Our customers build small pick-and-place and packing machines, and they keep asking us for a linear ball bushing with a square flange, for a 20 mm shaft. It bolts to a carriage and guides it along the shaft, with strokes up to 600 mm. I expect about 50,000 a year.

It has to drop into the usual places. The shaft is 20 h6, ground, 58 HRC or harder. The housing bore is 32 H7. Overall length is 45 mm, of which 8 is flange. The flange is 42 mm square with its corners inside a 54 mm circle, and takes four M5 socket screws on a 43 mm circle. The heads mustn't stand out behind it. The mounting face must be square to the travel within 0.02 mm, or two bushings on one shaft will fight each other. In work it sees 300 N across the shaft, from any side, and should last 1,000 km. Standing still it must take 1,100 N from any side, because people drop fixtures on carriages. At working load it should need no more than 5 N to push. Keep it under 150 g, since the carriages are quick. Expect 0 to 70 °C, dust and fine chips. Fitters pull the shaft out, and nothing may fall out when they do. Nobody will adjust it on the machine; a worn one is replaced whole.

It should cost us no more than about 5 euros to make, balls included. We're a bearing maker, so precise round steel is home ground. Our plastics tools are simpler: they take four side slides at most, square to each other.

**Design reasoning**

**Endless travel inside 45 mm**

The stroke settles the layout. A simple cage of balls rolls at half the shaft's speed, so a 600 mm stroke would carry it 300 mm, right out of a 45 mm body. The balls have to circulate: along the shaft under load, round a turn, back unloaded, and round again.

I choose 3.175 mm balls, a stock 1/8 inch size. On a 20 mm shaft their outer track is 20 + 2 × 3.175 = 26.35 mm across, which leaves room for steel inside the 32 mm body. If the return lane lay at the same radius as the loaded row, its balls would rub the shaft. I make each circuit a flat oval instead, tangent to the loaded row, with turns of 2.65 mm radius. The return lane then lies 5.3 mm to one side, its ball centres are at √(11.59² + 5.3²) = 12.74 mm from the axis, and the returning balls clear the shaft by 1.15 mm.

Those balls reach out to 14.33 mm, beyond the loaded track's 13.18 mm, so the sleeve can't have a plain round bore. It gets raised lands 3 mm wide over the loaded rows, and reliefs 28.9 mm across between them.

**Six rows, not five**

A ball of this size on this shaft reaches the usual static limit of 5,300 MPa at about 127 N. The worst load points straight at one row. Nine balls share the row, but at some moments only eight sit squarely on the land, so I count eight. With four rows the neighbours stand at 90° and don't help: 8 × 127 = 1,020 N, too little for 1,100 N. With five rows and no play, the neighbours at 72° add about a tenth: 8 × 127 × 1.106 = 1,120 N. But play on the shaft can take their help away and leave 1,020 N again. With six rows the neighbours stand at 60°, and even with the 0.0065 mm of play each side that the thinnest h6 shaft leaves, I get 8 × 127 × 1.15 = 1,170 N. Six it is.

Nine balls at 3.18 mm pitch take 28.62 mm. With straights of just that length a circuit would have room for 22.9 balls, counting the extra length each takes in a turn. It would hold 22, and the spare 0.9 could open a gap that takes one of the eight. So the straights are 0.4 mm longer, 29.02 mm, with room for 23.2 balls, and each circuit holds 23. The gap left is about 0.6 mm, and 8 × 3.175 + 0.6 = 26.0 mm still fits on the land. That makes 138 balls in a bushing and 6.9 million a year, all bought.

A ball must not meet a step as it takes up load. Each land is parallel for 27.6 mm, then falls 0.025 mm over 1.2 mm at each end. That is more than the 0.015 mm or so by which the worst load squeezes a ball. A 20° ramp follows.

**A steel body in two pieces**

Cut in one piece from 54 mm bar, the body would start as 0.81 kg of steel and end as about 100 g. At 5 euros that is out. I turn the sleeve from seamless tube and make the flange from a small forging, machined all over. The sleeve's seat is 32.25 mm and the flange's bore 32.2 mm. With their tolerances that is 0 to 0.05 mm tight, so the press holds the flange true in the furnace while copper wicks through the joint.

Brazing at about 1,100 °C would soften a finished bearing sleeve, so hardening comes after it. That heat would also coarsen a through-hardening bearing steel. I use 16MnCr5, case-hardened on the lands, with the grooved ends kept soft. The flange is S235, which stays soft in the quench as long as it is masked from the carbon.

Grinding comes last: the lands, the outside, and the mounting face about the sleeve's own axis. This order gives the squareness, because nothing hot happens afterwards. A recess 36 mm across and 0.5 mm deep at the flange's root lets the wheel run out.

The screw holes are 6.2 mm, because the sleeve does the centring and the screws only clamp. Counterbores 9 mm across and 5.1 mm deep sink the 5 mm heads.

**A cage for four slides**

The retainer guides all six circuits. In steel its 5 cm³ or so would add more than 30 g and put the bushing past 160 g, so it is acetal. Six circuits ask for six radial slides and our tools take four. Separate segments would fit the tools, but add pieces and joints in the ball path. I keep one moulding and let two of the slides form two circuits each. The hidden track walls in those four circuits then flare toward their slide, by 32°. The round floor that guides the balls keeps the same radius in all six.

The slots to the shaft are 2.7 mm wide, 0.475 mm narrower than a ball, so the balls stay in when the shaft comes out. The bore is 20.4 mm in the middle and opens to 20.7 mm with the draft of the two mould pins. Pockets between the circuits keep the wall even.

The retainer is 28.7 mm across in the 28.9 mm reliefs, and keyways over the lands stop it turning. It is 39.2 mm long, with 0.4 mm of end play.

**Closing the ends**

A split spring-steel ring, blanked from strip 0.8 mm thick, snaps into a groove at each end and holds the retainer. Outside it sits a nitrile seal moulded onto a thin steel washer. Its bead snaps into an undercut 0.7 mm wide, too narrow to catch the ring on its way in. A separate cover or screws would cost more and need length that the ball rows use.

The lip is 19.7 mm free on the 20 mm shaft and points outward to push dirt away. It hinges on a neck 0.4 mm thick, which keeps its grip light.

**Going together**

Press on the flange, braze, harden, grind and wash. Gauge the lands and pick the balls' size group to suit, which replaces any adjustment later. Push the rear ring in through a funnel. Slide the retainer most of the way in along the lands, feed 23 balls into the open end of each track, and push it home. Snap in the front ring, then both seals, washer side first.

**Against the brief**

- Shaft, housing, length, flange and screws: met. The rows are sized for the 20 mm shaft, the sleeve is 32 h5 for the 32 H7 bore, and the body is 45 mm long with 8 mm of flange. That flange is 42 mm square inside a 54 mm circle, with its four holes on 43 mm. Heads sit 0.1 mm below the back.
- Stroke of 600 mm: met; only the shaft limits it.
- Squareness of 0.02 mm: not shown yet. The mounting face is toleranced at 0.015 mm, but to the flange's bore, and the lands that set the travel may stray 0.015 mm within the sleeve's outside. The brazed body needs a drawing that holds the face to the lands within 0.02 mm, to be gauged on first parts.
- 1,100 N static: to be tested. Toward a row, with eight balls bearing and the thinnest h6 shaft, I get 8 × 127 × 1.15 = 1,170 N. That is only 6% to spare, close enough that the test stays.
- 300 N for 1,000 km: to be tested. Taking 860 N for 50 km, usual for this size, (860/300)³ × 50 gives about 1,180 km.
- Push of 5 N: to be tested. Rolling is 0.003 × 300 = 0.9 N, and I estimate up to 2.2 N for two dry lips.
- 150 g: met, at about 130 g.
- 0 to 70 °C: to be tested hot. The retainer grows 0.14 mm more across than the steel. A nominal one has 0.2 mm of play, but one at the top of its moulding tolerance has only 0.08 mm, so the reliefs squeeze it by 0.06 mm. Spread over six tracks, that closes each by π × 0.06 / 6 = 0.03 mm, and the balls have 3.35 − 3.175 = 0.175 mm of room there, so they should still run. The hot test should use such a retainer.
- Dust and chips: two wiping lips, to be tested. Gritty places will need bellows.
- Shaft out, balls in: met by the slots.
- 5 euros: not costed. Prices for the balls, tube, forging, furnace work and grinding must be added up before release. Tube and forging instead of bar, one moulding, and snapped-in ends all serve it.

The trade-offs are mine. This size is usually rated at 1,370 N static, and I keep that as the overload case for the sleeve. With the load on a row and the thinnest shaft, even nine balls reach their limit at about 1,310 N, 4% short. With eight it is 1,170 N, 15% short. That stays open: we can't sell the bushing at 1,370 N unless its rows or balls change to carry it. The sleeve's wall is only 0.9 mm at the front ring groove. The wide screw holes leave the heads a seat little more than 1 mm wide, and its pressure on the soft S235 has yet to be worked out, to set the screws' torque. There is no grease nipple, and the lips wipe the shaft, so fresh grease has to go in through the bore with the shaft out.

design.py (build123d, millimetres) builds the pieces and their assembly, and ends with product, the parts list, where each made piece names the folder of its shop programs. Its other words: bodies: what moves as one, the first standing still; joins: how the copies of a body hold; joints: a tree, each at 0 in the pose drawn; after: joints that move first; flexible: thin and springy; order: each copy with the way it comes from, and how far; show: about six seconds of the product at work; stands: false if it is held, hung or bolted down; mounted: what a wall, door or bench holds; slack: loose by nature, but captive; part_of: the larger machine; yearly: how many are made in a year; spec: the ratings, loads, sizes and flows of such a product; tolerances: datums, sizes and fits that matter, by piece.

FILE: design.py
"""Square flange linear ball bushing for a 20 mm shaft. Every piece has the bushing's axis along z."""
from math import asin, atan2, cos, degrees, radians, sin, tan

from build123d import *


# Standard faces: rod LME20 (20 h6), bush seat LME20 (32 H7), four ISO 4762 M5 screws on a circle of 43
SHAFT_D = 20
SLEEVE_D = 32
LENGTH = 45
FLANGE_SIDE = 42
FLANGE_D = 54
FLANGE_T = 8
BOLTS, FIRST_BOLT, BOLT_CIRCLE = 4, 45, 43
BOLT_HOLE_D = 6.2  # a wide clearance: the sleeve centres the bushing, the screws only clamp it
COUNTERBORE_D, COUNTERBORE_DEPTH = 9, 5.1

# Flange
FLANGE_EDGE = 0.2
HOLE_EDGE = 0.1
RECESS_D, RECESS_DEPTH = 36, 0.5  # the grinding wheel runs out here
FLANGE_BORE = 32.2
FILLER_CHAMFER = 0.5  # leads the sleeve in, and holds the ring of braze filler
SEAT_GRIP = 0.05  # a light press centres the flange and holds it square in the furnace; copper wicks through it

# Ball circuits: flat ovals, each tangent to its loaded row, so that the return lane lies clear of the shaft
CIRCUITS, FIRST_ROW = 6, 30
BALL_D = 3.175  # 1/8 inch
BALL_PITCH = 3.18
ROW_BALLS, RETURN_BALLS, TURN_BALLS = 9, 10, 2  # as drawn: 23 in a circuit
TRACK_EXTRA = 0.4  # makes room for the 23rd ball
TURN_R = 2.65
TURN_SHIFT = 19  # degrees that the balls in a turn stand toward the loaded row, which has one ball fewer
ROW_SLACK, TURN_SLACK = 0.2, 2.5  # mm and degrees each way that the gaps in a circuit leave
SECTOR = 360 // CIRCUITS
ROW_R = (SHAFT_D + BALL_D) / 2
STRAIGHT = ROW_BALLS * BALL_PITCH + TRACK_EXTRA

# Sleeve
END = LENGTH / 2
SEAT_D = FLANGE_BORE + SEAT_GRIP
RIM_CHAMFER = 0.4
MOUTH_D, MOUTH_CHAMFER = 29.2, 0.2
RACE_D = SHAFT_D + 2 * BALL_D
LAND_W, LAND_L, LAND_FLANK = 3, 27.6, 20  # LAND_L is the parallel part
CROWN_L, CROWN_DROP = 1.2, 0.025  # a ground run-in at each end, deeper than a ball's squeeze at the static rating
RAMP_ANGLE = 20
RELIEF_D, RELIEF_CORNER = 28.9, 0.3
GROOVE_D, GROOVE_W = 30.2, 0.9  # for the end ring
SHOULDER_W = 0.5  # of the mouth's diameter, between the ring's groove and the seal's
UNDERCUT_D, UNDERCUT_W = 29.9, 0.7  # holds the seal's bead; too narrow for the ring to drop in
CROWN_R, CROWN_END = RACE_D / 2 + CROWN_DROP, LAND_L / 2 + CROWN_L
RAMP_END = CROWN_END + (MOUTH_D / 2 - CROWN_R) / tan(radians(RAMP_ANGLE))

# Seal and its washer
SEAL_SUNK = 0.3
SEAL_T = 1.6
BEAD_D, BEAD_LAND = UNDERCUT_D + 0.5, 0.25  # free size
BEAD_TOP = SHOULDER_W + UNDERCUT_W - 0.05  # above the seal's back
SEAL_FACE_BORE = 22.4
LIP_D, LIP_W = SHAFT_D - 0.3, 0.8
LIP_LAND, LIP_BACK_D = 0.3, 21.2
LIP_GROOVE_W, LIP_GROOVE_DEPTH = 0.3, 0.9  # the lip hinges on the thin neck under this groove
WASHER_D, WASHER_BORE, WASHER_T = 27.6, 23.6, 0.3
SEAL_Z = END - SEAL_SUNK - SEAL_T

# End ring
RING_D = GROOVE_D + 0.2  # free size: it presses on the groove's floor
RING_BORE, RING_T = 26.9, 0.8
RING_GAP, RING_CORNER = 5, 0.5
RING_Z = SEAL_Z - RING_T

# Retainer: one moulding, centred by the reliefs and keyed by the lands
RETAINER_BORE, BORE_DRAFT = 20.4, 0.5  # in the middle, where the mould's two pins meet
RETAINER_D, RETAINER_L = RELIEF_D - 0.2, 2 * RING_Z - 0.4  # room for the acetal to grow at 80 C
RETAINER_LEAD = 0.5
WALL_DRAFT, MOULD_CORNER = 2, 0.4
SLOT_W = 2.7  # narrower than a ball, and wide enough that the lips fill beside the drafted bore
SLOT_TURN = 95  # the slot follows the track into each turn until the floor is thick enough to fill
TRACK_W, RIB_TOP = 3.35, 0.6  # RIB_TOP: the least width of the rib between a track's two lanes
SLOT_TOP_R = ROW_R - 0.95  # just above the slot's lips
KEY_PLAY = 0.2  # round the land
POCKET_W, POCKET_L, POCKET_CORNER = 1.6, 37, 0.6
POCKET_AT, POCKET_R = 20, 13.5  # degrees from the loaded row, and from the axis
# The mould's four slides stand square to each other, so hidden walls lean the way of the nearest one
SLIDE_PITCH = 90


def lean(angle):
    """Degrees from the retainer's radius at this angle to the way of the slide that forms it."""
    return SLIDE_PITCH * round(angle / SLIDE_PITCH) - angle


def land_outline(play=0, flanks=(LAND_FLANK, LAND_FLANK)):
    """A wedge across one land, from inside the race to beyond the relief; flanks: its angles on +y and -y."""
    left, right = ([(x, side * (LAND_W / 2 + play + (x - RACE_D / 2) * tan(radians(flank)))) for x in (RACE_D / 2 - 1, MOUTH_D / 2)]
                   for side, flank in zip((1, -1), flanks))
    return right + left[::-1]


def relief_section():
    """The room for the returning balls, between the lands."""
    with BuildSketch() as reliefs:
        Circle(RELIEF_D / 2)
        with PolarLocations(0, CIRCUITS, FIRST_ROW):
            Polygon(*land_outline(), align=None, mode=Mode.SUBTRACT)
        fillet([v for v in reliefs.vertices() if Vector(v).length > RACE_D / 2], RELIEF_CORNER)
    return reliefs.sketch


def make_sleeve():
    """Origin in the middle; the flange is brazed on the -z end."""
    root = FLANGE_T - RECESS_DEPTH - END
    mouth, undercut = MOUTH_D / 2, SEAL_Z + SHOULDER_W
    inside = [(RACE_D / 2, LAND_L / 2), (CROWN_R, CROWN_END), (mouth, RAMP_END),
              *[corner for d, z, w in ((GROOVE_D, SEAL_Z - GROOVE_W, GROOVE_W), (UNDERCUT_D, undercut, UNDERCUT_W))
                for corner in ((mouth, z), (d / 2, z), (d / 2, z + w), (mouth, z + w))],
              (mouth, END - MOUTH_CHAMFER), (mouth + MOUTH_CHAMFER, END)]
    outside = [(SLEEVE_D / 2 - RIM_CHAMFER, END), (SLEEVE_D / 2, END - RIM_CHAMFER), (SLEEVE_D / 2, root),
               (SEAT_D / 2, root), (SEAT_D / 2, RIM_CHAMFER - END), (SEAT_D / 2 - RIM_CHAMFER, -END)]
    with BuildPart() as sleeve:
        with BuildSketch(Plane.XZ):
            Polygon(*inside, *outside, *[(r, -z) for r, z in inside[::-1]], align=None)
        revolve(axis=Axis.Z)
        extrude(relief_section(), amount=END, both=True, mode=Mode.SUBTRACT)
    return sleeve.part


def make_flange():
    """The back lies on z = 0, the mounting face on top."""
    with BuildPart() as flange:
        with BuildSketch():
            Rectangle(FLANGE_SIDE, FLANGE_SIDE)
            Circle(FLANGE_D / 2, mode=Mode.INTERSECT)
        extrude(amount=FLANGE_T)
        chamfer(flange.edges().filter_by(Plane.XY), FLANGE_EDGE)
        with Locations((0, 0, FLANGE_T)):
            Hole(RECESS_D / 2, RECESS_DEPTH)
            chamfer(flange.faces().sort_by(Axis.Z)[-1].inner_wires()[0].edges(), HOLE_EDGE)
            with PolarLocations(BOLT_CIRCLE / 2, BOLTS, FIRST_BOLT):
                CounterSinkHole(BOLT_HOLE_D / 2, BOLT_HOLE_D / 2 + HOLE_EDGE, counter_sink_angle=90)
        with Locations((0, 0, FLANGE_T - RECESS_DEPTH)):
            CounterSinkHole(FLANGE_BORE / 2, FLANGE_BORE / 2 + FILLER_CHAMFER, counter_sink_angle=90)
        with BuildSketch():
            with PolarLocations(BOLT_CIRCLE / 2, BOLTS, FIRST_BOLT):
                Circle(COUNTERBORE_D / 2)
        extrude(amount=COUNTERBORE_DEPTH, mode=Mode.SUBTRACT)
    return flange.part


def retainer_tube():
    half = RETAINER_L / 2
    mouth = RETAINER_BORE / 2 + (half - RETAINER_LEAD) * tan(radians(BORE_DRAFT))
    end = [(RETAINER_D / 2, half), (mouth + RETAINER_LEAD, half), (mouth, half - RETAINER_LEAD)]
    with BuildPart() as tube:
        with BuildSketch(Plane.XZ):
            Polygon(*end, (RETAINER_BORE / 2, 0), *[(r, -z) for r, z in end[::-1]], align=None)
        revolve(axis=Axis.Z)
    return tube.part


def lane(inner, outer):
    """Half an oval track about its own middle, open toward +x: a round floor, and walls that flare by these angles."""
    r, a, b = TRACK_W / 2, radians(inner), radians(outer)
    start, end = (-r * sin(a), TURN_R - r * cos(a)), (-r * sin(b), TURN_R + r * cos(b))
    rib = min(BALL_D, (TURN_R - RIB_TOP / 2 - r / cos(a)) / tan(a))
    with BuildPart() as room:
        with BuildSketch() as section:
            with BuildLine():
                ThreePointArc(start, (-r, TURN_R), end)
                Polyline(end, (TRACK_W, TURN_R + r / cos(b) + TRACK_W * tan(b)), (TRACK_W, 0), (rib, 0),
                         (rib, TURN_R - r / cos(a) - rib * tan(a)), start)
            make_face()
        extrude(amount=STRAIGHT / 2)
        revolve(Pos(0, 0, STRAIGHT / 2) * section.sketch.face(), Axis((0, 0, STRAIGHT / 2), (1, 0, 0)), 90)
        tip = STRAIGHT / 2 + TURN_R + r / cos(radians(WALL_DRAFT))  # the end wall stays upright
        split(bisect_by=Plane.XY.rotated((0, -WALL_DRAFT, 0)).move(Pos(0, 0, tip)), keep=Keep.BOTTOM)
        mirror(about=Plane.XY)
    return room.part


def circuit_room(slide):
    """The room of one circuit, its loaded lane on +x, for a slide that leaves at this angle."""
    loaded, back = (WALL_DRAFT + max(side * slide, 0) for side in (1, -1))
    with BuildPart() as room:
        with Locations((ROW_R, -TURN_R, 0)):
            add(lane(max(loaded, back), loaded))
            add(lane(max(loaded, back), back), rotation=(180, 0, 0))
        with BuildSketch(Plane.YZ.offset(SLOT_TOP_R)):  # the slot through which the loaded balls reach the shaft
            with BuildLine() as path:
                Line((0, -STRAIGHT / 2), (0, STRAIGHT / 2))
                for side in (1, -1):
                    CenterArc((-TURN_R, side * STRAIGHT / 2), TURN_R, 0, side * SLOT_TURN)
            SlotArc(path.wire(), SLOT_W)
        extrude(amount=-BALL_D, dir=Vector(1, 0).rotate(Axis.Z, slide))
        with BuildSketch() as keyway:  # it straddles the land
            Polygon(*land_outline(KEY_PLAY, (max(LAND_FLANK, loaded), max(LAND_FLANK, back))), align=None)
            Circle(RACE_D / 2 - KEY_PLAY, mode=Mode.SUBTRACT)
            fillet(keyway.vertices().sort_by(Axis.X)[:2], MOULD_CORNER)
        extrude(amount=END, both=True)
    return room.part


def make_retainer():
    """Origin in the middle of the bushing; the first loaded lane lies on +x."""
    with BuildPart() as pocket:  # evens the wall between two circuits
        with BuildSketch(Plane.YZ.offset(-POCKET_W / 2)):
            SlotOverall(POCKET_L, POCKET_W, rotation=90)
        extrude(amount=2 * POCKET_W, taper=-WALL_DRAFT)
        fillet(pocket.faces().sort_by(Axis.X)[0].edges(), POCKET_CORNER)
    with BuildPart() as retainer:
        add(retainer_tube())
        for row in range(0, 360, SECTOR):
            add(circuit_room(lean(row)), rotation=(0, 0, row), mode=Mode.SUBTRACT)
            with PolarLocations(POCKET_R, 1, row + POCKET_AT):
                add(pocket.part, rotation=(0, 0, lean(row + POCKET_AT)), mode=Mode.SUBTRACT)
    return retainer.part


def make_end_ring():
    """A split ring, at its free size; a funnel closes it to pass the mouth."""
    with BuildPart() as ring:
        with BuildSketch() as outline:
            Circle(RING_D / 2)
            Circle(RING_BORE / 2, mode=Mode.SUBTRACT)
            Rectangle(RING_D, RING_GAP, align=(Align.MAX, Align.CENTER), mode=Mode.SUBTRACT)
            fillet(outline.vertices().filter_by_position(Axis.X, -RING_D, 0), RING_CORNER)
        extrude(amount=RING_T)
    return ring.part


def make_seal_washer():
    with BuildPart() as washer:
        with BuildSketch():
            Circle(WASHER_D / 2)
            Circle(WASHER_BORE / 2, mode=Mode.SUBTRACT)
        extrude(amount=WASHER_T)
    return washer.part


def make_seal():
    """Bead and lip at their free size. The back lies on z = 0, with room for the washer; the lip points outward, to +z."""
    bead, face, lip, floor = BEAD_D / 2, SEAL_FACE_BORE / 2, LIP_D / 2, SEAL_T - LIP_GROOVE_DEPTH
    groove = (face + lip + LIP_W) / 2
    with BuildPart() as seal:
        with BuildSketch(Plane.XZ):
            Polygon((WASHER_D / 2, WASHER_T), (WASHER_D / 2, 0), (MOUTH_D / 2, 0), (MOUTH_D / 2, SHOULDER_W),
                    (bead, BEAD_TOP - BEAD_LAND), (bead, BEAD_TOP), (MOUTH_D / 2, BEAD_TOP), (MOUTH_D / 2, SEAL_T), (face, SEAL_T),
                    (groove + LIP_GROOVE_W / 2, floor), (groove - LIP_GROOVE_W / 2, floor),
                    (lip + LIP_W, SEAL_T), (lip, SEAL_T), (lip, SEAL_T - LIP_LAND), (LIP_BACK_D / 2, WASHER_T), align=None)
        revolve(axis=Axis.Z)
    return seal.part


def make_ball():
    with BuildPart() as ball:
        Sphere(BALL_D / 2)
    return ball.part


TILT = degrees(atan2((FLANGE_SIDE - SLEEVE_D) / 2, LENGTH - FLANGE_T - RIM_CHAMFER + FLANGE_EDGE))
POSE = Rot(90 + TILT, 0, 0) * Pos(0, FLANGE_SIDE / 2, END - FLANGE_T + FLANGE_EDGE)
ENDS = [POSE, POSE * Rot(180, 0, 0)]  # front, rear
LANDS = [POSE * Rot(0, 0, FIRST_ROW + k * SECTOR) for k in range(CIRCUITS)]

TURN_PITCH = 2 * asin(BALL_PITCH / 2 / TURN_R)


def row_and_turn(side, count):
    """The places of one row's balls and of those in the turn that follows it; side: 1 for the loaded row, -1 for the return row."""
    row = [(TURN_R, (k - (count - 1) / 2) * BALL_PITCH) for k in range(count)]
    angles = [(k - (TURN_BALLS - 1) / 2) * TURN_PITCH - side * radians(TURN_SHIFT) for k in range(TURN_BALLS)]
    turn = [(-TURN_R * sin(a), STRAIGHT / 2 + TURN_R * cos(a)) for a in angles]
    return [Pos(ROW_R, side * y - TURN_R, side * z) for y, z in row + turn]


# One circuit's balls, as they follow each other: loaded row, front turn, return row, rear turn
OVAL = row_and_turn(1, ROW_BALLS) + row_and_turn(-1, RETURN_BALLS)

if __name__ == "__main__":
    ring, washer, seal, ball = make_end_ring(), make_seal_washer(), make_seal(), make_ball()
    assembly = Compound(children=[
        POSE * make_sleeve(),  # Sleeve-1
        POSE * Pos(0, 0, -END) * make_flange(),  # Flange-1
        LANDS[2] * make_retainer(),  # Retainer-1
        *[end * Pos(0, 0, RING_Z) * ring for end in ENDS],  # End ring
        *[end * Pos(0, 0, SEAL_Z) * washer for end in ENDS],  # Seal washer
        *[end * Pos(0, 0, SEAL_Z) * seal for end in ENDS],  # Seal
        *[land * spot * ball for land in LANDS for spot in OVAL],  # Ball
    ])


def at(place, x=0, y=0, z=0):
    return list((place * Pos(x, y, z)).position)


def way(place, x=0, y=0, z=0):
    return list((place * Pos(x, y, z)).position - place.position)


def balls(circuit, first, count):
    return [f"Ball-{circuit * len(OVAL) + k % len(OVAL) + 1}" for k in range(first, first + count)]


FRONT, REAR = (way(end, z=1) for end in ENDS)
RETURN = ROW_BALLS + TURN_BALLS  # the first ball of a return row
TURNS = [(f"{name} turn {k + 1}", k, side, first) for k in range(CIRCUITS)
         for name, side, first in (("front", 1, ROW_BALLS), ("rear", -1, -TURN_BALLS))]


def flow(mm):
    """Every ball moved on round its circuit by so much, as when the shaft slides twice as far."""
    return {"loaded rows": mm, "return rows": mm, **{name: degrees(mm / TURN_R) for name, *_ in TURNS}}


product = {
    "name": "Square flange linear ball bushing, 20 mm shaft",
    "yearly": 50000,
    "part_of": "round-shaft linear guide of a machine",
    "stands": False,
    "mounted": ["Flange-1"],
    "pieces": {
        "Sleeve": {"folder": "sleeve", "material": "case-hardening steel 16MnCr5", "finish": "ground steel"},
        "Flange": {"folder": "flange", "material": "mild steel S235", "finish": "ground steel"},
        "Retainer": {"folder": "retainer", "material": "acetal (POM)", "finish": "black plastic"},
        "End ring": {"folder": "end_ring", "material": "spring steel", "finish": "blackened steel", "flexible": True},
        "Seal washer": {"folder": "seal_washer", "material": "steel DC01", "finish": "blackened steel"},
        "Seal": {"folder": "seal", "material": "rubber NBR", "finish": "black rubber"},
        "Ball": {"bought": f"BALL {BALL_D}"},
    },
    "bodies": {
        "bushing": ["Sleeve-1"],
        "loaded rows": [b for k in range(CIRCUITS) for b in balls(k, 0, ROW_BALLS)],
        "return rows": [b for k in range(CIRCUITS) for b in balls(k, RETURN, RETURN_BALLS)],
        **{name: balls(k, first, TURN_BALLS) for name, k, _, first in TURNS},
    },
    "joins": [
        ["Flange-1", "Sleeve-1", "braze"],  # pressed on flush and copper brazed in the furnace, before carburising and grinding
        *[[f"End ring-{n}", "Sleeve-1", "snap"] for n in (1, 2)],
        *[[f"Seal-{n}", f"Seal washer-{n}", "overmould"] for n in (1, 2)],
        *[[f"Seal-{n}", "Sleeve-1", "snap"] for n in (1, 2)],  # the bead springs out behind the mouth
    ],
    "joints": [
        *[{"name": rows, "type": "slide", "on": "bushing", "moves": rows, "at": at(POSE), "axis": way(POSE, z=ahead),
           "range": [-ROW_SLACK, ROW_SLACK], "after": {name: ahead * side * TURN_SLACK for name, _, side, _ in TURNS}}
          for rows, ahead in (("loaded rows", 1), ("return rows", -1))],
        *[{"name": name, "type": "hinge", "on": "bushing", "moves": name, "at": at(LANDS[k], ROW_R, -TURN_R, side * STRAIGHT / 2),
           "axis": way(LANDS[k], x=1), "range": [flow(-ROW_SLACK)[name], flow(ROW_SLACK)[name]], "slack": True}
          for name, k, side, _ in TURNS],
    ],
    "order": [
        {"put": ["Sleeve-1"]},
        {"put": ["Flange-1"], "from": REAR, "travel": 2 * FLANGE_T},
        {"put": ["End ring-2"], "from": REAR, "travel": FLANGE_T},
        {"group": "cage", "steps": [
            {"put": ["Retainer-1"]},
            *[{"put": balls(k, 0, len(OVAL))[part], "from": way(land, x=1), "travel": 2 * BALL_D}
              for k, land in enumerate(LANDS) for part in (slice(0, -1, 2), slice(1, None, 2), slice(-1, None))]]},  # the last ball touches the first
        {"put": ["@cage"], "from": FRONT, "travel": LENGTH},
        {"put": ["End ring-1"], "from": FRONT, "travel": FLANGE_T},
        # The rubber is not put on its washer but vulcanised onto it in the mould
        *[step for n, side in ((1, FRONT), (2, REAR)) for step in (
            {"group": f"seal {n}", "steps": [{"put": [f"Seal washer-{n}"]}, {"put": [f"Seal-{n}"], "from": side, "travel": FLANGE_T}]},
            {"put": [f"@seal {n}"], "from": side, "travel": FLANGE_T})],
    ],
    "show": [{"move": flow(side * ROW_SLACK), "seconds": 1} for side in (1, -1, 1, -1, 1, 0)],
    "spec": {
        "size": [FLANGE_SIDE, 49.5, 42.6],
        "grams": 130,
        "celsius": [-20, 80],
        "mates": [["Sleeve-1", "linear bush LME20"], ["Flange-1", f"PCD {BOLT_CIRCLE}"]],
        # LME20's static rating. With no play these rows reach 5300 MPa at 1550 N under a row and 1980 N between two, spread along the lands
        "loads": [{"on": "Sleeve-1", "newtons": 1370, "way": way(LANDS[3], x=1), "at": at(LANDS[3], RACE_D / 2)}],
    },
    "tolerances": {
        "Sleeve": {"general": "ISO 2768-mK", "datums": [[0, SLEEVE_D / 2, 0], [0, (MOUTH_D + SLEEVE_D) / 4, -END]],
                   "features": [{"at": [0, 0, 0], "d": SLEEVE_D, "size": "h5", "ra": 0.4},
                                {"at": [0, 0, 0], "d": RACE_D, "size": "H5", "position": 0.015, "ra": 0.2},
                                {"at": [0, 0, 0], "d": RELIEF_D, "size": "H9", "position": 0.05},
                                {"at": [0, 0, FLANGE_T / 2 - END], "d": SEAT_D, "size": "h7"},  # up to 0.05 tight in the flange, and never loose
                                *[{"at": [0, 0, side * z], "d": d, "size": "H10"} for side in (1, -1) for d, z in (
                                    (GROOVE_D, SEAL_Z - GROOVE_W / 2), (MOUTH_D, SEAL_Z + SHOULDER_W / 2),
                                    (UNDERCUT_D, SEAL_Z + SHOULDER_W + UNDERCUT_W / 2), (MOUTH_D, END - 2 * MOUTH_CHAMFER))],
                                *[{"at": [0, (MOUTH_D + GROOVE_D) / 4, side * SEAL_Z], "place": 0.05} for side in (1, -1)]]},
        "Flange": {"general": "ISO 2768-mK", "datums": [[0, FLANGE_BORE / 2, FLANGE_T / 2], [0, (RECESS_D + FLANGE_SIDE) / 4, FLANGE_T]],
                   "features": [{"at": [0, 0, FLANGE_T / 2], "d": FLANGE_BORE, "size": "H7", "ra": 1.6},
                                {"at": [0, (RECESS_D + FLANGE_SIDE) / 4, FLANGE_T], "place": 0.0075, "ra": 0.8}]},
        "Retainer": {"features": [{"at": [0, 0, RETAINER_L / 2 - RETAINER_LEAD], "d": RETAINER_D, "size": [-0.04, 0.12]}]},
    },
}
